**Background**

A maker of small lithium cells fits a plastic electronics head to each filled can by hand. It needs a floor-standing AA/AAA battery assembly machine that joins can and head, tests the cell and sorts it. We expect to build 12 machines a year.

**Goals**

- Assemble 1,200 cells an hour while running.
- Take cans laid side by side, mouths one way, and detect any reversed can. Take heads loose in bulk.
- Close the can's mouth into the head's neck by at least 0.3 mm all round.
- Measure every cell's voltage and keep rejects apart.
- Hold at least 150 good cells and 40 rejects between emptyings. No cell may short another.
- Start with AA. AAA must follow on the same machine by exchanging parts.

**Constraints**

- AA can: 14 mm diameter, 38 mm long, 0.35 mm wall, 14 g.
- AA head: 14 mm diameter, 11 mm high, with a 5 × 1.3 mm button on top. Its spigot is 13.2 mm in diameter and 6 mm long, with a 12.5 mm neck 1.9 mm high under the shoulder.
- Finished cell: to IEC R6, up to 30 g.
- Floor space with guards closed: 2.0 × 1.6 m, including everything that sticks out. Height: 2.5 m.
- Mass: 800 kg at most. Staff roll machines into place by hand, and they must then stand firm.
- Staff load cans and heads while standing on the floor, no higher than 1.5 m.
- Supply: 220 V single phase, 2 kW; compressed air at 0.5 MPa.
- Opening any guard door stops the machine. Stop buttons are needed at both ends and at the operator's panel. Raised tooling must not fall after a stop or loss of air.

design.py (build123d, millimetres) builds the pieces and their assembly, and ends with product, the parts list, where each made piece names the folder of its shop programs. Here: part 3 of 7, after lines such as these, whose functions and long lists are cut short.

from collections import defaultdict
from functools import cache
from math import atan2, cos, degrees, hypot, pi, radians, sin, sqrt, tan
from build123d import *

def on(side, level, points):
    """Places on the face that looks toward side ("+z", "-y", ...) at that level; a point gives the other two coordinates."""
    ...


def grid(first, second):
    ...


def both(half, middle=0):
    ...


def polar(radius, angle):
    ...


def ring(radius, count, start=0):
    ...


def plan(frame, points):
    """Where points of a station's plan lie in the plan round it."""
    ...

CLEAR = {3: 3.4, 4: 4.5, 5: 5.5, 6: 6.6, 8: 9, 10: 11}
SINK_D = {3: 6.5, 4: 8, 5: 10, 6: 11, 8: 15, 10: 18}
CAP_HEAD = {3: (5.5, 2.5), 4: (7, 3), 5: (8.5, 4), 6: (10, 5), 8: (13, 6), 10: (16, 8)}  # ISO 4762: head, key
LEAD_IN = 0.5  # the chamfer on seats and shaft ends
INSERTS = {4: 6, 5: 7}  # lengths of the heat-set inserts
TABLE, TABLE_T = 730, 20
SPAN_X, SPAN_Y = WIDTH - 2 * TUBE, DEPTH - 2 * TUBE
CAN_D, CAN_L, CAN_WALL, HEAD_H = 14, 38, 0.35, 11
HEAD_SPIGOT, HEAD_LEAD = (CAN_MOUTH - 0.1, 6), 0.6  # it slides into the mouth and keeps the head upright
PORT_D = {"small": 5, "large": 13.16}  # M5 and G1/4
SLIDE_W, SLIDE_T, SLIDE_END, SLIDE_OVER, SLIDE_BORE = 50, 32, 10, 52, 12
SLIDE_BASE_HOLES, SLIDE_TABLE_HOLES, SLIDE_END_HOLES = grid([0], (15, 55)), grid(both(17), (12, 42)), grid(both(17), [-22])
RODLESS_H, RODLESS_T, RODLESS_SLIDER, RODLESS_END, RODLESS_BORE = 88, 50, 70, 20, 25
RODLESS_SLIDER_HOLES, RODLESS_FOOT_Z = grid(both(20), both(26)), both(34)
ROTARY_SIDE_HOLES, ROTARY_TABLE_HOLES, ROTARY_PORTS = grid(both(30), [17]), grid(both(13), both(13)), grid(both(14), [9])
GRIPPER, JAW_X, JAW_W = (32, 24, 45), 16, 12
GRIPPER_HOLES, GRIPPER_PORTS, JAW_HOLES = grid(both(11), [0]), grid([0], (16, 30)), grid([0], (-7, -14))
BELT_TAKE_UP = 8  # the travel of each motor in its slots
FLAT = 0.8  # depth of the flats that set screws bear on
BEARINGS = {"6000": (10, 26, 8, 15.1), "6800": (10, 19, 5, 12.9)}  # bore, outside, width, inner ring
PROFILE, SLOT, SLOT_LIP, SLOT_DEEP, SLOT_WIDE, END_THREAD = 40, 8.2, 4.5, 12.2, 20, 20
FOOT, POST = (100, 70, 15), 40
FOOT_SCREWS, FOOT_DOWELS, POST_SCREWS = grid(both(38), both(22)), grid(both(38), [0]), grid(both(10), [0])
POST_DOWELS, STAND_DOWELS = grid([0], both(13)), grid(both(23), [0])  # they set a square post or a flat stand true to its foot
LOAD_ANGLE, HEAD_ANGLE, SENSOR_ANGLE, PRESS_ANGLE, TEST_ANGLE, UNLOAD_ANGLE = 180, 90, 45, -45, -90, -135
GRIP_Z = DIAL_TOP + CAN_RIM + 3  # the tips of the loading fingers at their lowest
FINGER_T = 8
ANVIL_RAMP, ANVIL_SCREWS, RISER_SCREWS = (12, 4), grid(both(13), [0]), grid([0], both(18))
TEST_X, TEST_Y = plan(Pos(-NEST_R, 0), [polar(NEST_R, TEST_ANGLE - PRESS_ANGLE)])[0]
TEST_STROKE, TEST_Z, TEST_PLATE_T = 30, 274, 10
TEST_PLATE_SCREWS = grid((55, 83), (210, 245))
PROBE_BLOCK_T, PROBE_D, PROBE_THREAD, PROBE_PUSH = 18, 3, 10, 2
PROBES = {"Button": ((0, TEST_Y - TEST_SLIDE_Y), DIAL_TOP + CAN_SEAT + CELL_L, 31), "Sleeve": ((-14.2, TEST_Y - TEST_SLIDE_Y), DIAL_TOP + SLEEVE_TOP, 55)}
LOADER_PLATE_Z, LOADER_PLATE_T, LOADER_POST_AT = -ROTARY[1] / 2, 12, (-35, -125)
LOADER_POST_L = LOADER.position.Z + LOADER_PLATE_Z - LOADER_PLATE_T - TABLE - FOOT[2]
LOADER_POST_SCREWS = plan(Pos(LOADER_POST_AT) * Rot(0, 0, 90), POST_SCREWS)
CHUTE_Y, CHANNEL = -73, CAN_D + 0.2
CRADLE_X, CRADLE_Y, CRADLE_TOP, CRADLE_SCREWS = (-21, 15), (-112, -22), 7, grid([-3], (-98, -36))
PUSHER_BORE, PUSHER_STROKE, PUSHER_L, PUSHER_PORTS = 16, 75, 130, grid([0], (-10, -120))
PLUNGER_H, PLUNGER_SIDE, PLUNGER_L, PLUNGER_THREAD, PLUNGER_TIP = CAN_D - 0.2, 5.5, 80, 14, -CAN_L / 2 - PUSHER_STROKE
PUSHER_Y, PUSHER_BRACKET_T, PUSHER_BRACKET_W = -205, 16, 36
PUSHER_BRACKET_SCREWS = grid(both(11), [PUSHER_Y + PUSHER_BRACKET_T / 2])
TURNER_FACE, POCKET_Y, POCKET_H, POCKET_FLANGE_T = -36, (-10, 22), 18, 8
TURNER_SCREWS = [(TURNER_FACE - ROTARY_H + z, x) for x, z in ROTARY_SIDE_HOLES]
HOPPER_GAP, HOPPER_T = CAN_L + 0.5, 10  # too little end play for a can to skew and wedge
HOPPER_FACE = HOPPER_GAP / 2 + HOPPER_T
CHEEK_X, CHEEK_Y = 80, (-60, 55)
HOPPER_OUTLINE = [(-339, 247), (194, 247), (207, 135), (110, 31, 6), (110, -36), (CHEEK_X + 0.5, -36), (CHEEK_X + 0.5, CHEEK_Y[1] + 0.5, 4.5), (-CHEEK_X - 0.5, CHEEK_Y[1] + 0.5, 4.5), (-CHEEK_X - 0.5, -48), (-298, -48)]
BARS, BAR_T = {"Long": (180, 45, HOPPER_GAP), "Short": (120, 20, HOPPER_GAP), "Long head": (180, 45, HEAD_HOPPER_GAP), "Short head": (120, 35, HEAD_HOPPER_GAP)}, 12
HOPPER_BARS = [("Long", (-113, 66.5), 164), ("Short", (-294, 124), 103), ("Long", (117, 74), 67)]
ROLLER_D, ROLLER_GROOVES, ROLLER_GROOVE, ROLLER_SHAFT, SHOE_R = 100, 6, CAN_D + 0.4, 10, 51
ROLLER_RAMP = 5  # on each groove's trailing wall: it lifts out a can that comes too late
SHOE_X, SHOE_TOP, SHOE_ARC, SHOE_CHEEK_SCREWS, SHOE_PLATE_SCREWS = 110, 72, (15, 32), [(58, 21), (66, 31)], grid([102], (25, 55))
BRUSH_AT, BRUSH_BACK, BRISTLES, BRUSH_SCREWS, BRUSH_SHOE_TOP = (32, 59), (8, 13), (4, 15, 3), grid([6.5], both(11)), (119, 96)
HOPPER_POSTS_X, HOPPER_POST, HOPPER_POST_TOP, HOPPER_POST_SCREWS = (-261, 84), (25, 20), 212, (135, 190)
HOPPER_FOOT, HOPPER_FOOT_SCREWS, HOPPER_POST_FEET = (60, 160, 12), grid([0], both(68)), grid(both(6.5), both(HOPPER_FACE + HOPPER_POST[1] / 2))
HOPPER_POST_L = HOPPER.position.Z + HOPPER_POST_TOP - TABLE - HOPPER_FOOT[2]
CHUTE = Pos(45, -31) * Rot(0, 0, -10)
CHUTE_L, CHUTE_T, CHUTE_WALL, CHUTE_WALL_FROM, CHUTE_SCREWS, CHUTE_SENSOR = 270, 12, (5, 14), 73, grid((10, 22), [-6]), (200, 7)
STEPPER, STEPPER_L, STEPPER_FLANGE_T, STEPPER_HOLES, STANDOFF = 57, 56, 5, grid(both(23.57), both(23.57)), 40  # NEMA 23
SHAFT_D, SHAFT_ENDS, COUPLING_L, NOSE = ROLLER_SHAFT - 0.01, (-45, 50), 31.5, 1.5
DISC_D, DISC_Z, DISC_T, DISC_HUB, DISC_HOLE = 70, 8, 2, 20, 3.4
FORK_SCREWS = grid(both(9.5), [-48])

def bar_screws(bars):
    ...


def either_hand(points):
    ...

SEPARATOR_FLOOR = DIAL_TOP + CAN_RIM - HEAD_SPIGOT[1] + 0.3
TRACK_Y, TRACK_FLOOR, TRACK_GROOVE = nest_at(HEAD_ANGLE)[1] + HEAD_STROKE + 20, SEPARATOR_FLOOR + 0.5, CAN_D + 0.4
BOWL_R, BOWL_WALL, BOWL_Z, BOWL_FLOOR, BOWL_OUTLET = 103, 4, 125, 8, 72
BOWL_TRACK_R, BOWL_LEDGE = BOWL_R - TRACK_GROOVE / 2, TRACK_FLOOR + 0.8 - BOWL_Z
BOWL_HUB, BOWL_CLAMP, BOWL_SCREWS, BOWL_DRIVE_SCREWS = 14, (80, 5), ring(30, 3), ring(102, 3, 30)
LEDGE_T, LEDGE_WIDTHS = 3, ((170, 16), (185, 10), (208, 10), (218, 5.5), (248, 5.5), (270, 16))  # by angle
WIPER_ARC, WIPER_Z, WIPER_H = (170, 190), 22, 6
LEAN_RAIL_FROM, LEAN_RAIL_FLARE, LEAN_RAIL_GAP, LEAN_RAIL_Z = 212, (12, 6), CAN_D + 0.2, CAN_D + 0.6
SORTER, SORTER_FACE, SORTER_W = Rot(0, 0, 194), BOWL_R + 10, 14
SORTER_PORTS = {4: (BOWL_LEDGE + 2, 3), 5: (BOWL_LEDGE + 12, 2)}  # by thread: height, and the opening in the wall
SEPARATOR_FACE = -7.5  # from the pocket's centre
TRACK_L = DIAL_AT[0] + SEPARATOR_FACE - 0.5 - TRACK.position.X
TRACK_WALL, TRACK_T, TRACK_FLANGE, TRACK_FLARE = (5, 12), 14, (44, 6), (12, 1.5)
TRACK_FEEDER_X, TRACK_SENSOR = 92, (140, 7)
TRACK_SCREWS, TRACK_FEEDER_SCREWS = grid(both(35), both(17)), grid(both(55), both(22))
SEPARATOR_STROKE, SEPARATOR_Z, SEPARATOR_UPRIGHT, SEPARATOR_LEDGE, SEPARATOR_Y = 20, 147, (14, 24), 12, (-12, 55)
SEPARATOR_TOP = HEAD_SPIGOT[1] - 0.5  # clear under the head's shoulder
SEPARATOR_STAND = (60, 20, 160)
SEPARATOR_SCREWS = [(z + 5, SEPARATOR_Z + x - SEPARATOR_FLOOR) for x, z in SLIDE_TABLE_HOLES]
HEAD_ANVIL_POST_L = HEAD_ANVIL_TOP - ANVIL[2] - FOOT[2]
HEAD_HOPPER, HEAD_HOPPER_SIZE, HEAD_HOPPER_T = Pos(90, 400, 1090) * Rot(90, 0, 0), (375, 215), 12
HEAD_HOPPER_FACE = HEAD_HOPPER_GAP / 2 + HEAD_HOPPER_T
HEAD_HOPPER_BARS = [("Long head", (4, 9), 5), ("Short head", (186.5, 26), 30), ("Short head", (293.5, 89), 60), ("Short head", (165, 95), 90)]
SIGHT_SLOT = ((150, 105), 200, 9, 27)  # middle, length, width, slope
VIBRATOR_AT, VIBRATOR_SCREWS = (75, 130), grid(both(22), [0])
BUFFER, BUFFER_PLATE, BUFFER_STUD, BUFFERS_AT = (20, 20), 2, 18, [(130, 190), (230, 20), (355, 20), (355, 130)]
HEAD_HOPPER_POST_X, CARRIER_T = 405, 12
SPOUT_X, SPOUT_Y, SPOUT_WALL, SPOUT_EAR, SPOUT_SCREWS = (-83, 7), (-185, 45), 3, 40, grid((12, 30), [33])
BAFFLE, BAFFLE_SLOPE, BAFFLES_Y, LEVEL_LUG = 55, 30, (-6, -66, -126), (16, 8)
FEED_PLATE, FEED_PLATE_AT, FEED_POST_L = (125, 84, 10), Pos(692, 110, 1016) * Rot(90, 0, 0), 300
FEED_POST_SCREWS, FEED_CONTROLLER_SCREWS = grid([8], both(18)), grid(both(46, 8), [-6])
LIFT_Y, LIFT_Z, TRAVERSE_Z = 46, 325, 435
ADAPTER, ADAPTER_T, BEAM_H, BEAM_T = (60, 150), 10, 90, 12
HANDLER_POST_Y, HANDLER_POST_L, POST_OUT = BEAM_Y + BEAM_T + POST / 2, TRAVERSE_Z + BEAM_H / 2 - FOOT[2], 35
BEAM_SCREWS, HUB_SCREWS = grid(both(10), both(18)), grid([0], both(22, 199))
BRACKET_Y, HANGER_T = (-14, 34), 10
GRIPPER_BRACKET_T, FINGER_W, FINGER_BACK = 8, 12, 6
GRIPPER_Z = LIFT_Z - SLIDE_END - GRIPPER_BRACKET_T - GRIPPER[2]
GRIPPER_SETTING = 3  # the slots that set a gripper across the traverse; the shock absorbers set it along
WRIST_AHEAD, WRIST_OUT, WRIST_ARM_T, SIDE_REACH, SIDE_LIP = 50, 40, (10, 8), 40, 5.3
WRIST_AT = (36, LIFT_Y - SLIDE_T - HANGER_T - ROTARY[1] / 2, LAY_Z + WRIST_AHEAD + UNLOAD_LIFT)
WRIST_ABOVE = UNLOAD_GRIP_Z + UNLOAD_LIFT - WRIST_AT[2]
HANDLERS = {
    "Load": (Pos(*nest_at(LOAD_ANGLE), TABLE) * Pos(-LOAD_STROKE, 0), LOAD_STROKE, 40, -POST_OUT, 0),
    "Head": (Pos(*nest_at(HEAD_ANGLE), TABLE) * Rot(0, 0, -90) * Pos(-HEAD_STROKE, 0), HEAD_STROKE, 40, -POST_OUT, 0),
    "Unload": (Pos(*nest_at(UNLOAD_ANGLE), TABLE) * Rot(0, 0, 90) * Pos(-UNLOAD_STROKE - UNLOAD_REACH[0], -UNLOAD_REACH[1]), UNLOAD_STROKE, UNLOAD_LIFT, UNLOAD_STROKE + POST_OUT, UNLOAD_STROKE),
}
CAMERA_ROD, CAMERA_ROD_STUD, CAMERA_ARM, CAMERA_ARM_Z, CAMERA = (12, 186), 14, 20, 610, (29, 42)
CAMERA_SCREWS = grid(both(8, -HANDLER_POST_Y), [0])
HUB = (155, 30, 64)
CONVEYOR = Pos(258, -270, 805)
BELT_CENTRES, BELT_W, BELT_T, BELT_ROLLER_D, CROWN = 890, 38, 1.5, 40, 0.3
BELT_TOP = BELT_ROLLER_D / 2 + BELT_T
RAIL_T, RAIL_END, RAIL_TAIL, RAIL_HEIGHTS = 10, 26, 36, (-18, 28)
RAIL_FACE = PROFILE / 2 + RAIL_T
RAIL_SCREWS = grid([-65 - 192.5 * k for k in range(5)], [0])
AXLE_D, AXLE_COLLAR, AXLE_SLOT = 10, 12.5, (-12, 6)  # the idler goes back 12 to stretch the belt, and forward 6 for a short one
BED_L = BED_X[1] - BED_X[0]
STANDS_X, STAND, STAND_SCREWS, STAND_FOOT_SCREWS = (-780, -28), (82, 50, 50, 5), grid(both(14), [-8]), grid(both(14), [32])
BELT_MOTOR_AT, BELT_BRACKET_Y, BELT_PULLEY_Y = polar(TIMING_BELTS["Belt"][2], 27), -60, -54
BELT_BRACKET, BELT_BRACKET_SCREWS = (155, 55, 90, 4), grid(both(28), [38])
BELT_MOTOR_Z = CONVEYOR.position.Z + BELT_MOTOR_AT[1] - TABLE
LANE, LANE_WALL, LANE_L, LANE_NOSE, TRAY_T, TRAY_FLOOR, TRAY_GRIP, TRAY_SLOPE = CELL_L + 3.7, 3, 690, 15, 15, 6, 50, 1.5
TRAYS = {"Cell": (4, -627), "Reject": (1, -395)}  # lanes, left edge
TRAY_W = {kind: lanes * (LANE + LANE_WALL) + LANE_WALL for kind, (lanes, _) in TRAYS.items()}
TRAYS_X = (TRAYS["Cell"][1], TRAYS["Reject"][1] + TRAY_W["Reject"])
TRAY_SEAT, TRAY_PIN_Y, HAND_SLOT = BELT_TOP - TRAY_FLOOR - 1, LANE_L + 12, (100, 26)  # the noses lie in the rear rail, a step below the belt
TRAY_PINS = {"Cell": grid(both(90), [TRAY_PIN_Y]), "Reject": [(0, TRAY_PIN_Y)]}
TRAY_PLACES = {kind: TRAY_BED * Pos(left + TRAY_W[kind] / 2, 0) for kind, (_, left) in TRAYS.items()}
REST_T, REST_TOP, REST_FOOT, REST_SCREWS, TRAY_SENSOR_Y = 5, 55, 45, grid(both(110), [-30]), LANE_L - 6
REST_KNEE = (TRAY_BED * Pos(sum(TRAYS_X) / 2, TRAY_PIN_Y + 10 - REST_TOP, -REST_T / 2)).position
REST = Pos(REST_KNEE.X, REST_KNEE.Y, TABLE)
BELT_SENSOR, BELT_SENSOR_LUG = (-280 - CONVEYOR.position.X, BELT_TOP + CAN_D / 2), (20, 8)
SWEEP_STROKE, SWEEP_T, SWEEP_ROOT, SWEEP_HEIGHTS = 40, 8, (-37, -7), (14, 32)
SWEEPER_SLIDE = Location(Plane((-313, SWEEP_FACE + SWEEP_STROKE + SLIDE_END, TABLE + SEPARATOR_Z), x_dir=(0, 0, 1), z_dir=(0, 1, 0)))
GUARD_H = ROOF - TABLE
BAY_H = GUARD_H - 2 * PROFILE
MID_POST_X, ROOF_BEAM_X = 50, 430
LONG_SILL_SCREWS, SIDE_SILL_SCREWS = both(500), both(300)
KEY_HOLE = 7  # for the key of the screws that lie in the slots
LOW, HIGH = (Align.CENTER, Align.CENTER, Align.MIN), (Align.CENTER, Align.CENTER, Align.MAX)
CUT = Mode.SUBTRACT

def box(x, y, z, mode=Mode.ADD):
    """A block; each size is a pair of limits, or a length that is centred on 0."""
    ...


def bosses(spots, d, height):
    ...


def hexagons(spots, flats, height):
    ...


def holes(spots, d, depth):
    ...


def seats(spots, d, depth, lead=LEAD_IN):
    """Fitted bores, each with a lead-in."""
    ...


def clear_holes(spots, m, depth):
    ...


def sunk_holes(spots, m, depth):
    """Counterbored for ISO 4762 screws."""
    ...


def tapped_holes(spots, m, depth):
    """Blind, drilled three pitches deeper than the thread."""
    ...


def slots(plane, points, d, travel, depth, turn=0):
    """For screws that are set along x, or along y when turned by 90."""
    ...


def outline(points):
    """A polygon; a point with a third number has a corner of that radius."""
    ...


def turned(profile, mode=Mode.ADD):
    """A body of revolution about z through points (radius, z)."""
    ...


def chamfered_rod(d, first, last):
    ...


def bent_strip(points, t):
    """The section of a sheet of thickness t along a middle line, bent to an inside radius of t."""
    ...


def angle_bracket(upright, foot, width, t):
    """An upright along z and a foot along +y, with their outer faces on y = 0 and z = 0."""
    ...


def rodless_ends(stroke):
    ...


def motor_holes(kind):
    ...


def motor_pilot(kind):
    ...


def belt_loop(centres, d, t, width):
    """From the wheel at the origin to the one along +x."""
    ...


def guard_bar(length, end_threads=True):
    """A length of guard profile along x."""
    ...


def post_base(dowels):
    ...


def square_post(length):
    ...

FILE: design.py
@cache
def make_test_plate():
    left, right = TEST_X - SLIDE_W / 2, TEST_X + SLIDE_W / 2 + 5
    with BuildPart() as plate:
        extrude(outline([(left, TEST_Z, 3), (right, TEST_Z, 12), (40, 197, 6), (95, 197, 3), (95, 262, 6), (right, TEST_Z + 70, 6), (left, TEST_Z + 70, 3)]), TEST_PLATE_T)
        clear_holes(on("+z", TEST_PLATE_T, TEST_PLATE_SCREWS), 6, TEST_PLATE_T)
        clear_holes(on("+z", TEST_PLATE_T, plan(Pos(TEST_X, TEST_Z), SLIDE_BASE_HOLES)), 5, TEST_PLATE_T)
    return plate.part


@cache
def make_probe_block():
    with BuildPart() as block:
        box(SLIDE_W, (-SLIDE_T, -4), (-PROBE_BLOCK_T, 0))
        sunk_holes(on("-z", -PROBE_BLOCK_T, SLIDE_END_HOLES), 4, PROBE_BLOCK_T)
        tapped_holes(on("-z", -PROBE_BLOCK_T, [spot for spot, *_ in PROBES.values()]), PROBE_D, PROBE_THREAD)  # blind, so that no probe can touch the earthed slide
    return block.part


@cache
def make_probe(kind):
    length = PROBES[kind][2]
    with BuildPart() as probe:
        turned([(0, 0), (1, 0), (1, 8), (PROBE_D / 2, 8), (PROBE_D / 2, length), (0, length)])
        hexagons(on("+z", 10, [(0, 0)]), 4, 3)
    return probe.part


# ==== Loader


@cache
def make_loader_post():
    with BuildPart() as post:
        square_post(LOADER_POST_L)
        tapped_holes(on("+z", LOADER_POST_L, POST_SCREWS), 8, 17)
    return post.part


@cache
def make_loader_plate():
    side = PUSHER_BRACKET_W / 2
    with BuildPart() as plate:
        extrude(outline([(side, PUSHER_Y), (side, 46, 4), (-86, 46, 4), (-86, -46, 10), (-57, -100, 10), (-57, -150, 10), (-side, -180, 10), (-side, PUSHER_Y)]), LOADER_PLATE_T)
        sunk_holes(on("+z", LOADER_PLATE_T, LOADER_POST_SCREWS), 8, LOADER_PLATE_T)
        clear_holes(on("+z", LOADER_PLATE_T, TURNER_SCREWS + CRADLE_SCREWS + PUSHER_BRACKET_SCREWS), 5, LOADER_PLATE_T)
    return plate.part


@cache
def make_cradle():
    with BuildPart() as cradle:
        box(CRADLE_X, CRADLE_Y, (LOADER_PLATE_Z, CRADLE_TOP))
        box(CHANNEL, CRADLE_Y, (-CAN_D / 2, CRADLE_TOP), CUT)
        box((CRADLE_X[0], 0), both(CAN_L / 2 + 1.5, CHUTE_Y), (-CAN_D / 2, CRADLE_TOP), CUT)
        tapped_holes(on("-z", LOADER_PLATE_Z, CRADLE_SCREWS), 5, 10)
    return cradle.part


@cache
def make_pusher_bracket():
    left, right = both(PUSHER_BRACKET_W / 2)
    with BuildPart() as bracket:
        extrude(outline([(left, LOADER_PLATE_Z), (right, LOADER_PLATE_Z), (right, 16, 8), (left, 16, 8)]), PUSHER_BRACKET_T)
        holes(on("+z", PUSHER_BRACKET_T, [(0, 0)]), 16, PUSHER_BRACKET_T)
        tapped_holes(on("-y", LOADER_PLATE_Z, [(x, PUSHER_BRACKET_T / 2) for x, _ in PUSHER_BRACKET_SCREWS]), 5, 10)
    return bracket.part


@cache
def make_pusher_cylinder():
    with BuildPart() as body:
        turned([(0, -PUSHER_L), (9, -PUSHER_L), (9, 0), (8, 0), (8, 16), (0, 16)])
        for _, z in PUSHER_PORTS:
            box(22, 22, both(10, z))
        holes(on("+z", 16, [(0, 0)]), 6.05, PUSHER_L + 6)
        holes(on("+y", 11, PUSHER_PORTS), PORT_D["small"], 5)
    return body.part


PLUNGER_BACK = PLUNGER_TIP - PLUNGER_L - PUSHER_Y


@cache
def make_pusher_rod():
    with BuildPart() as rod:
        bosses(on("+z", 11 - PUSHER_L, [(0, 0)]), 6, PUSHER_L - 11 + PLUNGER_BACK + 12)
        hexagons(on("+z", PLUNGER_BACK - 4, [(0, 0)]), 10, 4)
    return rod.part


@cache
def make_plunger():
    """It slides in the cradle and pushes on the can's rim. Its side toward the queue (+x) is set back and bevelled, so it passes the next can and then holds it."""
    with BuildPart() as plunger:
        extrude(Plane.XZ * outline([(-PLUNGER_H / 2, 0), (PLUNGER_SIDE, 0), (PLUNGER_SIDE, PLUNGER_L - 4), (PLUNGER_SIDE - 1.5, PLUNGER_L), (-PLUNGER_H / 2, PLUNGER_L)]), PLUNGER_H / 2, both=True)
        tapped_holes(on("-z", 0, [(0, 0)]), 6, PLUNGER_THREAD)
    return plunger.part


@cache
def make_turner_pocket():
    """The turner's axis is x; the can slides in along y."""
    with BuildPart() as pocket:
        half = [(-18, 18, 5), (17, 18, 5), (POCKET_Y[1], POCKET_H / 2)]
        extrude(Plane.YZ.offset(TURNER_FACE) * outline(half + [(y, -z, *r) for y, z, *r in half[::-1]]), POCKET_FLANGE_T)
        box((TURNER_FACE, 10), POCKET_Y, POCKET_H)
        seats(on("-y", POCKET_Y[0], [(0, 0)]), CHANNEL, CAN_L / 2 - POCKET_Y[0], 1)
        clear_holes(on("+x", TURNER_FACE + POCKET_FLANGE_T, ROTARY_TABLE_HOLES), 4, POCKET_FLANGE_T)
    return pocket.part

# ==== Can hopper


@cache
def make_hopper_plate():
    with BuildPart() as plate:
        extrude(outline(HOPPER_OUTLINE), HOPPER_T)
        clear_holes(on("+z", HOPPER_T, bar_screws(HOPPER_BARS) + either_hand(SHOE_PLATE_SCREWS)), 4, HOPPER_T)
        holes(on("+z", HOPPER_T, grid(HOPPER_POSTS_X, HOPPER_POST_SCREWS)), 4, HOPPER_T)
    return plate.part


def across_hopper(points, gap=HOPPER_GAP):
    tapped_holes(on("+z", gap / 2, points) + on("-z", -gap / 2, points), 4, 11)


@cache
def make_hopper_bar(kind):
    length, _, gap = BARS[kind]
    with BuildPart() as bar:
        box((0, length), BAR_T, gap)
        across_hopper(bar_screws([(kind, (0, 0), 0)]), gap)
    return bar.part


@cache
def make_hopper_shoe():
    """It leads the cans down onto the roller's rising side."""
    low, high = (polar(SHOE_R, a) for a in SHOE_ARC)
    with BuildPart() as shoe:
        with BuildSketch():
            with BuildLine():
                Polyline(low, (SHOE_X, low[1]), (SHOE_X, SHOE_TOP), high)
                RadiusArc(high, low, SHOE_R)
            make_face()
        extrude(amount=HOPPER_GAP / 2, both=True)
        across_hopper(SHOE_CHEEK_SCREWS + SHOE_PLATE_SCREWS)
    return shoe.part


@cache
def make_brush_shoe():
    """It carries the brush, with room behind the bristles, and keeps the cans in their grooves on the way down."""
    (x, y), (top_x, top_y) = BRUSH_AT, BRUSH_SHOE_TOP
    wall, low = polar(SHOE_R, SHOE_ARC[0])
    with BuildPart() as shoe:
        extrude(outline([(wall + 1, low), (SHOE_X, low), (SHOE_X, SHOE_TOP + 2, 10), (top_x, top_y), (x, y + BRUSH_BACK[1]), (x, y), (wall + 1, y, 9)]), HOPPER_GAP / 2, both=True)
        across_hopper(SHOE_CHEEK_SCREWS + SHOE_PLATE_SCREWS)
        tapped_holes([Pos(BRUSH_AT) * spot for spot in on("-x", 0, BRUSH_SCREWS)], 3, 7)
    return shoe.part


@cache
def make_brush_back():
    t, high = BRUSH_BACK
    with BuildPart() as back:
        box((-t, 0), (0, high), CAN_L)
        chamfer(back.edges().filter_by(Axis.Z).group_by(Axis.X)[0], 1.5)
        sunk_holes(on("-x", -t, BRUSH_SCREWS), 3, t)
        box(both(BRISTLES[0] / 2, -t / 2), (0, BRISTLES[2]), CAN_L - 2, CUT)
    return back.part


@cache
def make_bristles():
    t, length, root = BRISTLES
    with BuildPart() as bristles:
        box(both(t / 2, -BRUSH_BACK[0] / 2), (-length, root), CAN_L - 2)
    return bristles.part


@cache
def make_hopper_cheek():
    _, seat, width, _ = BEARINGS["6000"]
    with BuildPart() as cheek:
        box(2 * CHEEK_X, CHEEK_Y, (0, HOPPER_T))
        fillet(cheek.edges().filter_by(Axis.Z), 4)
        seats(on("+z", HOPPER_T, [(0, 0)]), seat, width)
        holes(on("+z", HOPPER_T, [(0, 0)]), seat - 4, HOPPER_T)
        clear_holes(on("+z", HOPPER_T, either_hand(SHOE_CHEEK_SCREWS + plan(CHUTE, CHUTE_SCREWS))), 4, HOPPER_T)
        holes(on("+z", HOPPER_T, STEPPER_HOLES), 4, HOPPER_T)
        holes(on("+z", HOPPER_T, FORK_SCREWS), 3, HOPPER_T)
    return cheek.part


GROOVE_R = ROLLER_D / 2 - ROLLER_GROOVE / 2
ROLLER_SCREW = on("-y", -ROLLER_SHAFT / 2 - 13, [(0, 0)])


@cache
def make_metering_roller():
    knee, half = ROLLER_D / 2 - ROLLER_RAMP, (HOPPER_GAP - 1) / 2
    with BuildPart() as roller:
        with BuildSketch() as section:
            Circle(ROLLER_D / 2)
            with PolarLocations(GROOVE_R + 10, ROLLER_GROOVES, start_angle=90):
                SlotCenterToCenter(20, ROLLER_GROOVE, mode=CUT)
            with PolarLocations(0, ROLLER_GROOVES, start_angle=90):
                Polygon((knee, ROLLER_GROOVE / 2), (knee + 2 * ROLLER_RAMP, ROLLER_GROOVE / 2), (knee + 2 * ROLLER_RAMP, ROLLER_GROOVE / 2 + 2 * ROLLER_RAMP), align=None, mode=CUT)
            fillet([v for v in section.vertices() if hypot(v.X, v.Y) > ROLLER_D / 2 - 0.1 and abs(v.Y) > 1], 2)
        extrude(amount=half, both=True)
        seats(on("+z", half, [(0, 0)]), ROLLER_SHAFT, 2 * half)
        holes(ROLLER_SCREW, 6, 18)
        clear_holes(on("-y", -ROLLER_D / 2, [(0, 0)]), 6, ROLLER_D / 2 - ROLLER_SHAFT / 2 - 13)
    return roller.part


SHAFT_FLATS = ((SHAFT_ENDS[0], -HOPPER_FACE - 3), both(6), (HOPPER_FACE + 10, SHAFT_ENDS[1]))


@cache
def make_roller_shaft():
    with BuildPart() as shaft:
        chamfered_rod(SHAFT_D, *SHAFT_ENDS)
        for ends in SHAFT_FLATS:
            box(ROLLER_SHAFT, (-ROLLER_SHAFT, FLAT - ROLLER_SHAFT / 2), ends, CUT)
    return shaft.part


DISC_SCREW = on("-y", -DISC_HUB / 2, [(0, 15)])
DISC_OUTSIDE = [(7, 0), (7, NOSE), (DISC_HUB / 2, NOSE), (DISC_HUB / 2, DISC_Z), (DISC_D / 2, DISC_Z), (DISC_D / 2, DISC_Z + DISC_T), (DISC_HUB / 2, DISC_Z + DISC_T), (DISC_HUB / 2, SHAFT_ENDS[1] - HOPPER_FACE)]


@cache
def make_step_disc():
    with BuildPart() as disc:
        turned([(ROLLER_SHAFT / 2, LEAD_IN), (ROLLER_SHAFT / 2 + LEAD_IN, 0), *DISC_OUTSIDE, (ROLLER_SHAFT / 2, DISC_OUTSIDE[-1][1])])
        holes(on("+z", DISC_Z + DISC_T, ring(DISC_D / 2 - 4, ROLLER_GROOVES, 90)), DISC_HOLE, DISC_T)
        holes(DISC_SCREW, 4, DISC_HUB / 2)
    return disc.part


@cache
def make_fork_sensor():
    with BuildPart() as fork:
        box(26, (-54, -42), (0, 4))
        box(7, (-44, -28), (1, 17))
        box(7, (-38, -28), (DISC_Z - 1.5, DISC_Z + DISC_T + 1.5), CUT)
        clear_holes(on("+z", 4, FORK_SCREWS), 3, 4)
    return fork.part


COUPLING_SCREWS = on("-y", -12.5, grid([0], (-9, -25)))


@cache
def make_shaft_coupling():
    with BuildPart() as coupling:
        slits = [p for z in (-14, -16.5, -19) for p in ((12.5, z), (9, z), (9, z - 0.8), (12.5, z - 0.8))]
        turned([(5, 0), (7, 0), (7, -NOSE), (12.5, -NOSE), *slits, (12.5, -COUPLING_L), (4, -COUPLING_L), (4, -17), (5, -17)])
        holes(COUPLING_SCREWS, 4, 12.5)
    return coupling.part


@cache
def make_stepper():
    with BuildPart() as motor:
        with BuildSketch():
            RectangleRounded(STEPPER, STEPPER, 4)
        extrude(amount=-STEPPER_L)
        for x, y in STEPPER_HOLES:
            box(both(7, x * 1.06), both(7, y * 1.06), (-STEPPER_L, -STEPPER_FLANGE_T), CUT)
        bosses(on("+z", 0, [(0, 0)]), 38.1, 1.6)
        holes(on("+z", 1.6, [(0, 0)]), 8.05, 31.6)
        holes(on("+z", 0, STEPPER_HOLES), 5, STEPPER_FLANGE_T)
    return motor.part


@cache
def make_stepper_shaft():
    with BuildPart() as shaft:
        bosses(on("+z", -30, [(0, 0)]), 8, 51)
        box(8, (-8, -3.5), (6, 21), CUT)
    return shaft.part


@cache
def make_hopper_post():
    width, t = HOPPER_POST
    with BuildPart() as post:
        box(width, (0, HOPPER_POST_L), (0, t))
        sunk_holes(on("+z", t, grid([0], [HOPPER_POST_L - HOPPER_POST_TOP + y for y in HOPPER_POST_SCREWS])), 4, t)
        tapped_holes(on("-y", 0, grid(both(HOPPER_POST_FEET[0][0]), [t / 2])), 5, 15)
    return post.part


@cache
def make_hopper_foot():
    length, width, t = HOPPER_FOOT
    with BuildPart() as foot:
        with BuildSketch():
            RectangleRounded(length, width, 4)
        extrude(amount=t)
        clear_holes(on("+z", t, HOPPER_FOOT_SCREWS), 8, t)
        sunk_holes(on("-z", 0, HOPPER_POST_FEET), 5, t)
    return foot.part


@cache
def make_can_chute():
    """The cans roll on y = 0."""
    wall, high = CHUTE_WALL
    with BuildPart() as chute:
        box((0, CHUTE_L), (-CHUTE_T, 0), HOPPER_GAP)
        for side in (-1, 1):
            box((CHUTE_WALL_FROM, CHUTE_L), (-CHUTE_T, high), both(wall / 2, side * (HOPPER_GAP + wall) / 2))
        fillet([e for e in chute.edges().filter_by(Axis.Y) if abs(e.center().X - CHUTE_WALL_FROM) < 0.1 and e.center().Y < 0], 3.5)
        across_hopper(CHUTE_SCREWS)
        holes(on("-z", -HOPPER_GAP / 2 - wall, [CHUTE_SENSOR]), 4, wall)
    return chute.part


# ==== Head feed


@cache
def make_bowl_drive():
    with BuildPart() as feeder:
        Cylinder(112, 8, align=LOW)
        bosses(on("+z", 8, ring(68, 3, 90)), 36, 18)  # rubber mounts
        turned([(0, 26), (90, 26), (90, BOWL_Z - 14, 5), (70, BOWL_Z - 14), (70, BOWL_Z), (0, BOWL_Z)])
        clear_holes(on("+z", 8, BOWL_DRIVE_SCREWS), 8, 8)
        holes(on("+z", BOWL_Z, BOWL_SCREWS), 6, 14)
    return feeder.part


def sorter_port(m):
    return SORTER * Location(Plane((SORTER_FACE, 0, SORTER_PORTS[m][0]), x_dir=(0, -1, 0), z_dir=(1, 0, 0)))


@cache
def make_bowl():
    """The heads climb a ledge inside the wall, are sorted, and leave along the tangent."""
    floor, start, inside = BOWL_LEDGE, BOWL_FLOOR - 1, BOWL_R + 2
    rim, (first, wide), last = floor + WIPER_Z + WIPER_H, LEDGE_WIDTHS[0], LEDGE_WIDTHS[-1][0]
    edge = [polar(BOWL_R - width, angle) for angle, width in LEDGE_WIDTHS]
    rail, (flare, flare_in) = BOWL_R - LEAN_RAIL_GAP, LEAN_RAIL_FLARE
    with BuildPart() as bowl:
        dish = [(0, 0), (BOWL_R + BOWL_WALL, 0), (BOWL_R + BOWL_WALL, rim), (BOWL_R, rim), (BOWL_R, BOWL_FLOOR), (82, BOWL_FLOOR), (42, BOWL_HUB), (0, BOWL_HUB)]
        revolve(Rot(0, 0, 230) * (Plane.XZ * outline(dish)), Axis.Z)
        with BuildLine(mode=Mode.PRIVATE) as path:
            Helix(floor - start, floor - start, BOWL_TRACK_R)
        section = Plane.XZ * outline([(BOWL_R - wide, start - LEDGE_T), (inside, start - LEDGE_T), (inside, start), (BOWL_R - wide, start)])
        add(Rot(0, 0, first) * sweep(section, path.line, is_frenet=True, mode=Mode.PRIVATE))
        with BuildSketch(Plane.XY.offset(floor)):  # the level ledge
            with BuildLine():
                for (a, b), ((_, width), (_, next_width)) in zip(zip(edge, edge[1:]), zip(LEDGE_WIDTHS, LEDGE_WIDTHS[1:])):
                    RadiusArc(a, b, width - BOWL_R) if width == next_width else Line(a, b)
                Line(edge[-1], polar(inside, last))
                RadiusArc(polar(inside, last), polar(inside, first), inside)
                Line(polar(inside, first), edge[0])
            make_face()
        extrude(amount=-LEDGE_T)
        extrude(Pos(0, 0, floor + WIPER_Z) * outline([polar(inside, WIPER_ARC[0]), polar(inside, WIPER_ARC[1]), polar(BOWL_R - wide, WIPER_ARC[1])]), WIPER_H)
        hanger = [(rail, LEAN_RAIL_Z), (rail, WIPER_Z), (inside, WIPER_Z), (inside, WIPER_Z + LEDGE_T), (rail - LEDGE_T, WIPER_Z + LEDGE_T), (rail - LEDGE_T, LEAN_RAIL_Z)]
        revolve(Pos(0, 0, floor) * Rot(0, 0, LEAN_RAIL_FROM) * (Plane.XZ * outline(hanger)), Axis.Z, last - LEAN_RAIL_FROM)
        lead = [polar(r, a) for r, a in ((rail, LEAN_RAIL_FROM), (rail - LEDGE_T, LEAN_RAIL_FROM), (rail - flare_in - LEDGE_T, LEAN_RAIL_FROM - flare), (rail - flare_in, LEAN_RAIL_FROM - flare))]
        extrude(Pos(0, 0, floor + LEAN_RAIL_Z) * outline(lead), WIPER_Z + LEDGE_T - LEAN_RAIL_Z)
        box((0, BOWL_OUTLET), both(TRACK_GROOVE / 2 + BOWL_WALL + 1.5, -BOWL_TRACK_R), (floor - LEDGE_T - 1, floor + TRACK_WALL[1]))
        groove = [(0, -BOWL_R), (BOWL_OUTLET, -BOWL_R), (BOWL_OUTLET, TRACK_GROOVE - BOWL_R), (TRACK_FLARE[0], TRACK_GROOVE - BOWL_R), (0, TRACK_GROOVE + TRACK_FLARE[1] - BOWL_R)]
        extrude(Pos(0, 0, floor) * outline(groove), rim - floor, mode=CUT)
        clear_holes(on("+z", BOWL_HUB, BOWL_SCREWS), 6, BOWL_HUB)
        with Locations(SORTER):
            box((BOWL_R + 1, SORTER_FACE), SORTER_W, (floor - 6, floor + 20))
        for m, (_, opening) in SORTER_PORTS.items():
            holes([sorter_port(m)], m + 1, INSERTS[m] + 1)
            holes([sorter_port(m)], opening, SORTER_FACE - BOWL_R + 0.5)
    return bowl.part


@cache
def make_bowl_clamp():
    """Spreads the screws' force over the bowl's hub."""
    with BuildPart() as disc:
        Cylinder(BOWL_CLAMP[0] / 2, BOWL_CLAMP[1], align=LOW)
        clear_holes(on("+z", BOWL_CLAMP[1], BOWL_SCREWS), 6, BOWL_CLAMP[1])
    return disc.part


@cache
def make_track_feeder():
    top = TRACK_FLOOR - TRACK_T
    with BuildPart() as feeder:
        box(130, 60, (0, 8))
        box(84, 30, (8, top - 70))
        box(104, 40, (top - 70, top - 46))
        box(50, 36, (top - 46, top - 18))  # its coil
        for x in both(44):  # leaf springs
            extrude(Plane.XZ * outline([(x + 6, top - 46), (x + 9, top - 46), (x - 3, top - 10), (x - 6, top - 10)]), 15, both=True)
        box(110, 44, (top - 10, top))
        clear_holes(on("+z", 8, TRACK_FEEDER_SCREWS), 5, 8)
        holes(on("+z", top, TRACK_SCREWS), 4, 10)
    return feeder.part


@cache
def make_head_track():
    """The heads stand on z = 0."""
    wall, high = TRACK_WALL
    with BuildPart() as track:
        side, (first, last) = TRACK_GROOVE / 2 + wall, both(45, TRACK_FEEDER_X)
        half = [(0, side), (first, side, 5.5), (first, TRACK_FLANGE[0] / 2, 3), (last, TRACK_FLANGE[0] / 2, 3), (last, side, 5.5), (TRACK_L, side)]
        extrude(Pos(0, 0, -TRACK_T) * outline(half + [(x, -y, *r) for x, y, *r in half[::-1]]), TRACK_FLANGE[1])
        box((0, TRACK_L), 2 * side, (-TRACK_T, high))
        groove = [(0, TRACK_GROOVE / 2 + TRACK_FLARE[1]), (TRACK_FLARE[0], TRACK_GROOVE / 2), (TRACK_L, TRACK_GROOVE / 2)]
        extrude(outline(groove + [(x, -y) for x, y in groove[::-1]]), high, mode=CUT)
        box((TRACK_L - 14, TRACK_L), 40, (4, high), CUT)  # room for the fingers
        clear_holes(on("+z", TRACK_FLANGE[1] - TRACK_T, plan(Pos(TRACK_FEEDER_X, 0), TRACK_SCREWS)), 4, TRACK_FLANGE[1])
        holes(on("+y", TRACK_GROOVE / 2 + wall, [TRACK_SENSOR]), 4, wall)
    return track.part


@cache
def make_separator_stand():
    width, t, high = SEPARATOR_STAND
    with BuildPart() as stand:
        box(width, t, (0, high))
        post_base(STAND_DOWELS)
        clear_holes(on("+y", t / 2, grid(both(20), [SEPARATOR_Z - FOOT[2]])), 5, t)
    return stand.part


@cache
def make_separator():
    """Its pocket takes one head, and its face holds back the rest."""
    top = SEPARATOR_TOP
    with BuildPart() as block:
        box(SEPARATOR_UPRIGHT, SEPARATOR_Y, (SEPARATOR_Z - SLIDE_W / 2 - SEPARATOR_FLOOR, top))
        box((SEPARATOR_FACE, SEPARATOR_UPRIGHT[1]), SEPARATOR_Y, (top - SEPARATOR_LEDGE, top))
        with BuildSketch():
            with Locations((-10, 0)):
                SlotCenterToCenter(20, HEAD_SPIGOT[0] + 0.3)
        extrude(amount=top, mode=CUT)
        clear_holes(on("+x", SEPARATOR_UPRIGHT[1], SEPARATOR_SCREWS), 4, SEPARATOR_UPRIGHT[1] - SEPARATOR_UPRIGHT[0])
    return block.part


@cache
def make_head_anvil_post():
    with BuildPart() as post:
        square_post(HEAD_ANVIL_POST_L)
        tapped_holes(on("+z", HEAD_ANVIL_POST_L, plan(Rot(0, 0, HEAD_ANGLE), ANVIL_SCREWS)), 5, 12)
    return post.part


HEAD_HOPPER_POST_SCREWS = plan(Pos(HEAD_HOPPER_POST_X, TABLE + TRAVERSE_Z - HEAD_HOPPER.position.Z), BEAM_SCREWS)


@cache
def make_head_hopper_plate():
    (middle, length, width, slope), t = SIGHT_SLOT, HEAD_HOPPER_T
    with BuildPart() as plate:
        with BuildSketch():
            Rectangle(*HEAD_HOPPER_SIZE, align=Align.MIN)
            with Locations(middle):
                SlotOverall(length, width, rotation=slope, mode=CUT)
        extrude(amount=t)
        clear_holes(on("+z", t, bar_screws(HEAD_HOPPER_BARS)), 4, t)
        holes(on("+z", t, BUFFERS_AT), 6, t)
        holes(on("+z", t, plan(Pos(VIBRATOR_AT), VIBRATOR_SCREWS) + SPOUT_SCREWS), 4, t)
    return plate.part


@cache
def make_hopper_carrier():
    """The head hopper hangs on it by four rubber buffers, so the vibrator can shake it."""
    (left, top), (foot, low), (right, _), (_, high) = BUFFERS_AT
    end, rim = HEAD_HOPPER_POST_X + POST / 2, BUFFER[0] - 4
    with BuildPart() as carrier:
        extrude(outline([(left - rim, top + rim, 10), (left - rim, top - rim, 10), (foot - rim, low - rim, 10), (end, low - rim, 5), (end, high + rim, 10), (left + rim, top + rim, 10)]), CARRIER_T)
        clear_holes(on("+z", CARRIER_T, BUFFERS_AT), 6, CARRIER_T)
        holes(on("+z", CARRIER_T, HEAD_HOPPER_POST_SCREWS), 6, CARRIER_T)
    return carrier.part


@cache
def make_buffer_plate():
    with BuildPart() as plate:
        turned([(0, -BUFFER_STUD), (2.3, -BUFFER_STUD), (3, 0.7 - BUFFER_STUD), (3, 0), (BUFFER[0] / 2 - 0.3, 0), (BUFFER[0] / 2 - 0.3, BUFFER_PLATE), (0, BUFFER_PLATE)])
    return plate.part


@cache
def make_buffer_rubber():
    with BuildPart() as rubber:
        bosses(on("+z", BUFFER_PLATE, [(0, 0)]), BUFFER[0], BUFFER[1] - 2 * BUFFER_PLATE)
    return rubber.part


LEVEL_PORT = on("+y", SPOUT_Y[0] + LEVEL_LUG[1], [(SPOUT_X[0] - SPOUT_WALL - LEVEL_LUG[0] / 2, 0)])


@cache
def make_spout():
    (left, right), (bottom, top), t = SPOUT_X, SPOUT_Y, SPOUT_WALL
    with BuildPart() as spout:
        for z in (HEAD_HOPPER_FACE, -HEAD_HOPPER_FACE - t):
            extrude(Pos(0, 0, z) * outline([(left - t, bottom), (right + t, bottom), (right + t, -30, 10), (SPOUT_EAR, 0, 10), (SPOUT_EAR, top, 5), (left - t, top)]), t)
        box((left - t, left), (bottom, top), 2 * HEAD_HOPPER_FACE)
        box((right, right + t), (bottom, -1), 2 * HEAD_HOPPER_FACE)
        for k, y in enumerate(BAFFLES_Y):
            root, (run, fall) = (left if k % 2 else right), polar(BAFFLE, BAFFLE_SLOPE)
            tip = root + run * (1 if k % 2 else -1)
            extrude(outline([(root, y), (tip, y - fall), (tip, y - fall - t), (root, y - t)]), HEAD_HOPPER_FACE, both=True)
        box((left - t - LEVEL_LUG[0], left - t), (bottom, bottom + LEVEL_LUG[1]), LEVEL_LUG[0])
        holes(LEVEL_PORT, 5, INSERTS[4] + 1)
        holes(LEVEL_PORT, 3, LEVEL_LUG[1])
        clear_holes(on("+z", HEAD_HOPPER_FACE + t, SPOUT_SCREWS), 4, 2 * (HEAD_HOPPER_FACE + t))
    return spout.part


@cache
def make_vibrator():
    with BuildPart() as vibrator:
        with BuildSketch():
            RectangleRounded(56, 34, 4)
        extrude(amount=4)
        turned([(0, 4), (16, 4), (16, 38, 4), (0, 38)])
        clear_holes(on("+z", 4, VIBRATOR_SCREWS), 4, 4)
    return vibrator.part


FEED_POST_HOLES = [(0, FEED_PLATE_AT.position.Z + y - TABLE - FOOT[2]) for _, y in FEED_POST_SCREWS]


@cache
def make_controller_post():
    with BuildPart() as post:
        square_post(FEED_POST_L)
        tapped_holes(on("-y", -POST / 2, FEED_POST_HOLES), 5, 14)
    return post.part


@cache
def make_controller_plate():
    length, width, t = FEED_PLATE
    with BuildPart() as plate:
        with BuildSketch():
            RectangleRounded(length, width, 3)
        extrude(amount=t)
        sunk_holes(on("+z", t, FEED_POST_SCREWS), 5, t)
        holes(on("+z", t, FEED_CONTROLLER_SCREWS), 4, t)
    return plate.part


@cache
def make_feed_controller():
    with BuildPart() as controller:
        box(104, 46, (0, 2))
        box(82, 46, (2, 70))
        box((-32, 2), (0, 15), (69, 70), CUT)  # display
        bosses(on("+z", 70, [(22, 6)]), 16, 12)
        bosses(on("+z", 70, grid((-26, -15, -4), [-11])), 7, 2)
        clear_holes(on("+z", 2, grid(both(46), [0])), 4, 2)
    return controller.part


# ==== Handlers


@cache
def make_handler_post():
    with BuildPart() as post:
        square_post(HANDLER_POST_L)
        sunk_holes(on("+y", POST / 2, plan(Pos(0, TRAVERSE_Z - FOOT[2]), BEAM_SCREWS)), 6, POST)
        tapped_holes(on("-y", -POST / 2, plan(Pos(0, -FOOT[2]), HUB_SCREWS)), 4, 10)
        tapped_holes(on("+z", HANDLER_POST_L, [(0, 0)]), 8, CAMERA_ROD_STUD + 2)
    return post.part


@cache
def make_beam(kind):
    _, stroke, _, post, _ = HANDLERS[kind]
    first, last = rodless_ends(stroke)
    with BuildPart() as beam:
        box((first - RODLESS_END / 2, last + RODLESS_END / 2), BEAM_H, (0, BEAM_T))
        holes(on("+z", BEAM_T, grid((first, last), RODLESS_FOOT_Z) + plan(Pos(post, 0), BEAM_SCREWS)), 6, BEAM_T)
    return beam.part


@cache
def make_lift_adapter():
    with BuildPart() as adapter:
        box(ADAPTER[0], (0, ADAPTER[1]), (0, ADAPTER_T))
        sunk_holes(on("+z", ADAPTER_T, plan(Pos(0, TRAVERSE_Z - LIFT_Z), RODLESS_SLIDER_HOLES)), 5, ADAPTER_T)
        clear_holes(on("+z", ADAPTER_T, SLIDE_BASE_HOLES), 5, ADAPTER_T)
    return adapter.part


LIFT_END_SCREWS = plan(Pos(0, LIFT_Y), SLIDE_END_HOLES)


@cache
def make_gripper_bracket():
    with BuildPart() as bracket:
        box(SLIDE_W, BRACKET_Y, (0, GRIPPER_BRACKET_T))
        clear_holes(on("+z", GRIPPER_BRACKET_T, GRIPPER_HOLES), 4, GRIPPER_BRACKET_T)
        slots(Plane.XY.offset(GRIPPER_BRACKET_T), LIFT_END_SCREWS, CLEAR[4], GRIPPER_SETTING, GRIPPER_BRACKET_T, 90)
    return bracket.part


@cache
def make_finger():
    """Its toe is bored to the can."""
    tip = GRIP_Z + 40 - GRIPPER_Z
    with BuildPart() as finger:
        extrude(Plane.XZ * outline([(JAW_X, -2), (JAW_X + FINGER_BACK, -2), (JAW_X + FINGER_BACK, tip), (3, tip), (3, tip + FINGER_T), (JAW_X, tip + FINGER_T, 3.5)]), FINGER_W / 2, both=True)
        holes(on("-z", tip, [(0, 0)]), CAN_D, FINGER_T)
        clear_holes(on("+x", JAW_X + FINGER_BACK, JAW_HOLES), 3, FINGER_BACK)
    return finger.part


@cache
def make_side_finger():
    """Its seat is shallower than the jaw's stroke, and its tip stays clear of the belt."""
    tip = -SIDE_REACH - 5.5
    with BuildPart() as finger:
        with BuildSketch(Plane.XZ):
            add(outline([(JAW_X, -2), (JAW_X + FINGER_BACK, -2), (JAW_X + FINGER_BACK, -SIDE_REACH + 9, 4), (11, tip, 2), (SIDE_LIP, tip), (SIDE_LIP, -SIDE_REACH + 9), (JAW_X, -SIDE_REACH + 14, 4.5)]))
            with Locations((0, -SIDE_REACH)):
                Circle(CAN_D / 2, mode=CUT)
        extrude(amount=FINGER_T / 2, both=True)
        clear_holes(on("+x", JAW_X + FINGER_BACK, JAW_HOLES), 3, FINGER_BACK)
    return finger.part


HANGER_SCREWS = plan(Pos(0, WRIST_AT[2] - LIFT_Z), [(z + WRIST_AT[0], x) for x, z in ROTARY_SIDE_HOLES])


@cache
def make_wrist_hanger():
    low, (left, right), side = WRIST_AT[2] - LIFT_Z - 40, both(13, HANGER_SCREWS[0][0]), SLIDE_W / 2
    with BuildPart() as hanger:
        extrude(outline([(-side, 52, 3), (-side, -5, 10), (left, -80, 10), (left, low, 3), (right, low, 3), (right, -50, 10), (side, -5, 10), (side, 52, 3)]), HANGER_T)
        clear_holes(on("+z", HANGER_T, SLIDE_TABLE_HOLES), 4, HANGER_T)
        clear_holes(on("+z", HANGER_T, HANGER_SCREWS), 5, HANGER_T)
    return hanger.part


WRIST_ARM_FACE = SIDE_REACH + GRIPPER[2] - WRIST_AHEAD
WRIST_ARM_SCREWS = on("+y", WRIST_ARM_FACE + WRIST_ARM_T[1], [(-WRIST_ABOVE, WRIST_OUT + x) for x, _ in GRIPPER_HOLES])


@cache
def make_wrist_arm():
    """An angle: one leg lies on the wrist's table, the other carries the gripper."""
    (flange, t), back, top, half = WRIST_ARM_T, WRIST_ARM_FACE + WRIST_ARM_T[1], WRIST_OUT + 17, 20
    with BuildPart() as arm:
        section = outline([(-half, 0), (back, 0), (back, top), (back - t, top), (back - t, flange, 9), (-half, flange)])
        extrude(Plane.YZ.offset(half) * section, -half - WRIST_ABOVE - 10)
        sunk_holes(on("+z", flange, ROTARY_TABLE_HOLES), 4, flange)
        clear_holes(WRIST_ARM_SCREWS, 4, t)
    return arm.part


CAMERA_ROD_OUTSIDE = [(3.2, -CAMERA_ROD_STUD), (4, 0.8 - CAMERA_ROD_STUD), (4, -2.5), (3.1, -2.5), (3.1, 0), (CAMERA_ROD[0] / 2, 0), (CAMERA_ROD[0] / 2, CAMERA_ROD[1] - 1), (CAMERA_ROD[0] / 2 - 1, CAMERA_ROD[1])]


@cache
def make_camera_rod():
    with BuildPart() as rod:
        turned([(0, -CAMERA_ROD_STUD), *CAMERA_ROD_OUTSIDE, (0, CAMERA_ROD[1])])
        holes(on("+x", CAMERA_ROD[0] / 2, [(0, 20)]), 4.2, CAMERA_ROD[0])  # for a tommy bar
    return rod.part


CAMERA_ARM_SCREW = on("+y", 15, [(0, 0)])


@cache
def make_camera_arm():
    with BuildPart() as arm:
        box(CAMERA_ARM, (-HANDLER_POST_Y - 15, 15), CAMERA_ARM)
        holes(on("+z", CAMERA_ARM / 2, [(0, 0)]), CAMERA_ROD[0] + 0.2, CAMERA_ARM)
        holes(CAMERA_ARM_SCREW, 6, 15)
        clear_holes(on("-x", -CAMERA_ARM / 2, CAMERA_SCREWS), 3, CAMERA_ARM)
    return arm.part


@cache
def make_camera():
    side, length = CAMERA
    with BuildPart() as camera:
        box(side, side, length)
        fillet(camera.edges().filter_by(Axis.Z), 2)
        turned([(0, -length / 2), (12.5, -length / 2), (12.5, -26), (15, -26), (15, -60), (13, -60), (13, -57), (0, -57)])
        holes(on("-x", -side / 2, plan(Pos(HANDLER_POST_Y, 0), CAMERA_SCREWS)), 3, 6)
    return camera.part


HUB_PORTS = grid(range(-125, -20, 20), both(14))


@cache
def make_sensor_hub():
    length, depth, high = HUB
    with BuildPart() as hub:
        box((15 - length, 15), (10 - depth, 0), high)
        fillet(hub.edges().filter_by(Axis.Y), 5)
        bosses(on("-y", 10 - depth, HUB_PORTS), 10, 10)
        clear_holes(on("-y", 10 - depth, grid([0], both(22))), 4, depth)
    return hub.part


# ==== Conveyor


@cache
def make_conveyor_bed():
    with BuildPart() as bed:
        guard_bar(BED_L, end_threads=False)
    return bed.part

@cache
def make_conveyor_rail(side):
    """The rear rail lies toward +z from its inner face, the front rail toward -z; y points down. The trays lie in the notch of one, the sweep bar in that of the other."""
    _, seat, width, _ = BEARINGS["6800"]
    inner, outer = ("-z", "+z")[::side]
    tail, (low, high), (x, z) = -BELT_CENTRES - RAIL_TAIL, RAIL_HEIGHTS, BELT_SENSOR
    left, right = (v - CONVEYOR.position.X for v in (TRAYS_X[0] - 0.5, TRAYS_X[1] + 0.5 if side > 0 else SWEEPER_SLIDE.position.X + SWEEP_ROOT[1] + 2))
    with BuildPart() as rail:
        with BuildSketch():
            add(outline([(tail, -high, 10), (RAIL_END, -high, 10), (RAIL_END, -low, 10), (tail, -low, 10)]))
            add(outline(grid([left], (-high, -(notch := TRAY_SEAT if side > 0 else BELT_TOP))) + grid([right], (-notch, -high))), mode=CUT)
            if side > 0:
                with Locations((x, -z)):
                    RectangleRounded(BELT_SENSOR_LUG[0], 2 * BELT_SENSOR_LUG[1], 4)
            with Locations((sum(AXLE_SLOT) / 2 - BELT_CENTRES, 0)):
                SlotCenterToCenter(AXLE_SLOT[1] - AXLE_SLOT[0], AXLE_D + 0.1, mode=CUT)
            Circle(8.25, mode=CUT)
        extrude(amount=side * RAIL_T)
        seats(on(inner, 0, [(0, 0)]), seat, width)
        clear_holes(on(inner, 0, RAIL_SCREWS), 5, RAIL_T)
        clear_holes(on("-x", tail, [(0, side * RAIL_T / 2)]), 4, RAIL_TAIL)
        if side > 0:
            holes(on(outer, RAIL_T, [(stand + x, -z) for stand in STANDS_X for x, z in STAND_SCREWS]), 5, RAIL_T)
            holes(on(outer, RAIL_T, [(x, -z)]), 4, RAIL_T)
    return rail.part


ROLLER_HALF = PROFILE / 2 - 0.5
CROWNED = [(BELT_ROLLER_D / 2 - CROWN, -ROLLER_HALF), (BELT_ROLLER_D / 2, -7), (BELT_ROLLER_D / 2, 7), (BELT_ROLLER_D / 2 - CROWN, ROLLER_HALF)]
DRIVE_ROLLER_OUTSIDE = [(AXLE_D / 2 - 0.5, BELT_PULLEY_Y), (AXLE_D / 2, BELT_PULLEY_Y + 0.5), (AXLE_D / 2, -PROFILE / 2), (6.25, -PROFILE / 2), (6.25, -ROLLER_HALF), *CROWNED,
                        (6.25, ROLLER_HALF), (6.25, PROFILE / 2), (AXLE_D / 2, PROFILE / 2), (AXLE_D / 2, RAIL_FACE - 3), (AXLE_D / 2 - 0.5, RAIL_FACE - 2.5)]


@cache
def make_drive_roller():
    with BuildPart() as roller:
        turned([(0, BELT_PULLEY_Y), *DRIVE_ROLLER_OUTSIDE, (0, DRIVE_ROLLER_OUTSIDE[-1][1])])
        box((AXLE_D / 2 - FLAT, AXLE_D), AXLE_D, (BELT_PULLEY_Y, BELT_PULLEY_Y + 10), CUT)
    return roller.part


IDLER_SEAT, IDLER_STEP = (BEARINGS["6800"][1] - 0.01) / 2, ROLLER_HALF - BEARINGS["6800"][2]  # M7: the outer rings turn
IDLER_INSIDE = [(IDLER_SEAT + 0.3, ROLLER_HALF), (IDLER_SEAT, ROLLER_HALF - 0.3), (IDLER_SEAT, IDLER_STEP), (8, IDLER_STEP), (8, -IDLER_STEP), (IDLER_SEAT, -IDLER_STEP), (IDLER_SEAT, 0.3 - ROLLER_HALF), (IDLER_SEAT + 0.3, -ROLLER_HALF)]


@cache
def make_idler_roller():
    with BuildPart() as roller:
        turned(CROWNED + IDLER_INSIDE)
    return roller.part


AXLE_SCREWS = grid([0], both(RAIL_FACE - RAIL_T / 2))
AXLE_OUTSIDE = [(AXLE_D / 2 - LEAD_IN, RAIL_FACE), (AXLE_D / 2, RAIL_FACE - LEAD_IN), (AXLE_D / 2, IDLER_STEP), (AXLE_COLLAR / 2, IDLER_STEP)]


@cache
def make_idler_axle():
    with BuildPart() as axle:
        turned([(0, RAIL_FACE), *AXLE_OUTSIDE, *((r, -z) for r, z in AXLE_OUTSIDE[::-1]), (0, -RAIL_FACE)])
        holes(on("-x", -AXLE_D / 2, AXLE_SCREWS), 4, AXLE_D)
    return axle.part


@cache
def make_conveyor_belt():
    with BuildPart() as belt:
        belt_loop(BELT_CENTRES, BELT_ROLLER_D, BELT_T, BELT_W)
    return belt.part


@cache
def make_conveyor_stand():
    with BuildPart() as stand:
        angle_bracket(*STAND)
        clear_holes(on("-y", 0, plan(Pos(0, CONVEYOR.position.Z - TABLE), STAND_SCREWS)), 5, STAND[3])
        clear_holes(on("+z", STAND[3], STAND_FOOT_SCREWS), 8, STAND[3])
    return stand.part


@cache
def make_belt_motor_bracket():
    """It slides along the table in its slots to tighten the timing belt."""
    t = BELT_BRACKET[3]
    with BuildPart() as bracket:
        angle_bracket(*BELT_BRACKET)
        holes(on("-y", 0, [(0, BELT_MOTOR_Z)]), motor_pilot("Belt") + 1, t)
        clear_holes(on("-y", 0, plan(Pos(0, BELT_MOTOR_Z), motor_holes("Belt"))), 5, t)
        slots(Plane.XY.offset(t), BELT_BRACKET_SCREWS, CLEAR[8], BELT_TAKE_UP, t)
    return bracket.part


# ==== Outlet
SWEEP_SCREWS = [(y, x) for x, y in SLIDE_END_HOLES]


@cache
def make_sweep_bar():
    """x points right and y up from the slide's base; the blade passes 1 mm over the belt."""
    (left, right), (tip_h, root_h), top = SWEEP_ROOT, SWEEP_HEIGHTS, SLIDE_W / 2
    tip, low = TRAYS_X[0] + 1 - SWEEPER_SLIDE.position.X, CONVEYOR.position.Z + BELT_TOP + 1 - SWEEPER_SLIDE.position.Z
    with BuildPart() as bar:
        extrude(outline([(tip, low), (right, low), (right, top, 4), (left, top, 4), (left, low + root_h, 12), (tip, low + tip_h, 4)]), SWEEP_T)
        clear_holes(on("+z", SWEEP_T, SWEEP_SCREWS), 4, SWEEP_T)
    return bar.part


def lanes_x(kind):
    lanes = TRAYS[kind][0]
    return [(k - (lanes - 1) / 2) * (LANE + LANE_WALL) for k in range(lanes)]


@cache
def make_tray(kind):
    """Its open nose is at y = 0, and the walls taper there to gather the cells."""
    half, end = TRAY_W[kind] / 2, LANE_L + TRAY_GRIP
    side = [(LANE / 2 + 1, 0), (LANE / 2, LANE_NOSE), (LANE / 2, LANE_L, 4.5)]
    with BuildPart() as tray_:
        extrude(outline([(-half, 0), (half, 0), (half, end, 8), (-half, end, 8)]), TRAY_T)
        for x in lanes_x(kind):
            extrude(Pos(x, 0, TRAY_FLOOR) * outline(side + [(-x, *rest) for x, *rest in side[::-1]]), TRAY_T, mode=CUT)
        holes(on("+z", TRAY_T, TRAY_PINS[kind]), CAP_HEAD[5][0] + 0.5, TRAY_T)
        if TRAY_W[kind] > HAND_SLOT[0]:
            slots(Plane.XY.offset(TRAY_T), [(0, LANE_L + TRAY_GRIP / 2)], HAND_SLOT[1], HAND_SLOT[0] - HAND_SLOT[1], TRAY_T)
    return tray_.part


REST_PINS = [REST.inverse() * at * spot for kind, at in TRAY_PLACES.items() for spot in on("+z", 0, TRAY_PINS[kind])]
REST_SENSORS = [REST.inverse() * at * on("-z", -REST_T, [(0, TRAY_SENSOR_Y)])[0] for at in TRAY_PLACES.values()]


@cache
def make_tray_rest():
    """Screw heads on it locate the trays, and a fibre under each says that it is there."""
    t, knee = REST_T, (0, REST_KNEE.Z - TABLE)
    with BuildPart() as rest:
        extrude(Plane.YZ * bent_strip([(-REST_FOOT, t / 2), (0, t / 2), knee, plan(Pos(knee), [polar(REST_TOP, -TRAY_SLOPE)])[0]], t), (TRAYS_X[1] - TRAYS_X[0]) / 2, both=True)
        clear_holes(on("+z", t, REST_SCREWS), 6, t)
        holes(REST_PINS, 5, t)
        holes(REST_SENSORS, 4, t)
    return rest.part


# ==== Guard
def sill_holes(xs):
    holes(on("+z", PROFILE / 2, grid(xs, [0])), SINK_D[8], SLOT_DEEP)
    clear_holes(on("+z", PROFILE / 2, grid(xs, [0])), 8, PROFILE)


POST_KEY_HOLES = [spot for side in ("+y", "+z") for spot in on(side, PROFILE / 2, grid(both((GUARD_H - PROFILE) / 2), [0]))]


@cache
def make_corner_post():
    with BuildPart() as post:
        guard_bar(GUARD_H, end_threads=False)
        holes(POST_KEY_HOLES, KEY_HOLE, PROFILE)
    return post.part


@cache
def make_mid_post():
    with BuildPart() as post:
        guard_bar(BAY_H)
    return post.part


@cache
def make_long_sill():
    with BuildPart() as sill:
        guard_bar(SPAN_X)
        sill_holes(LONG_SILL_SCREWS)
        holes(on("+z", PROFILE / 2, [(MID_POST_X, 0)]), KEY_HOLE, PROFILE)
    return sill.part


@cache
def make_side_sill():
    with BuildPart() as sill:
        guard_bar(SPAN_Y)
        sill_holes(SIDE_SILL_SCREWS)
    return sill.part
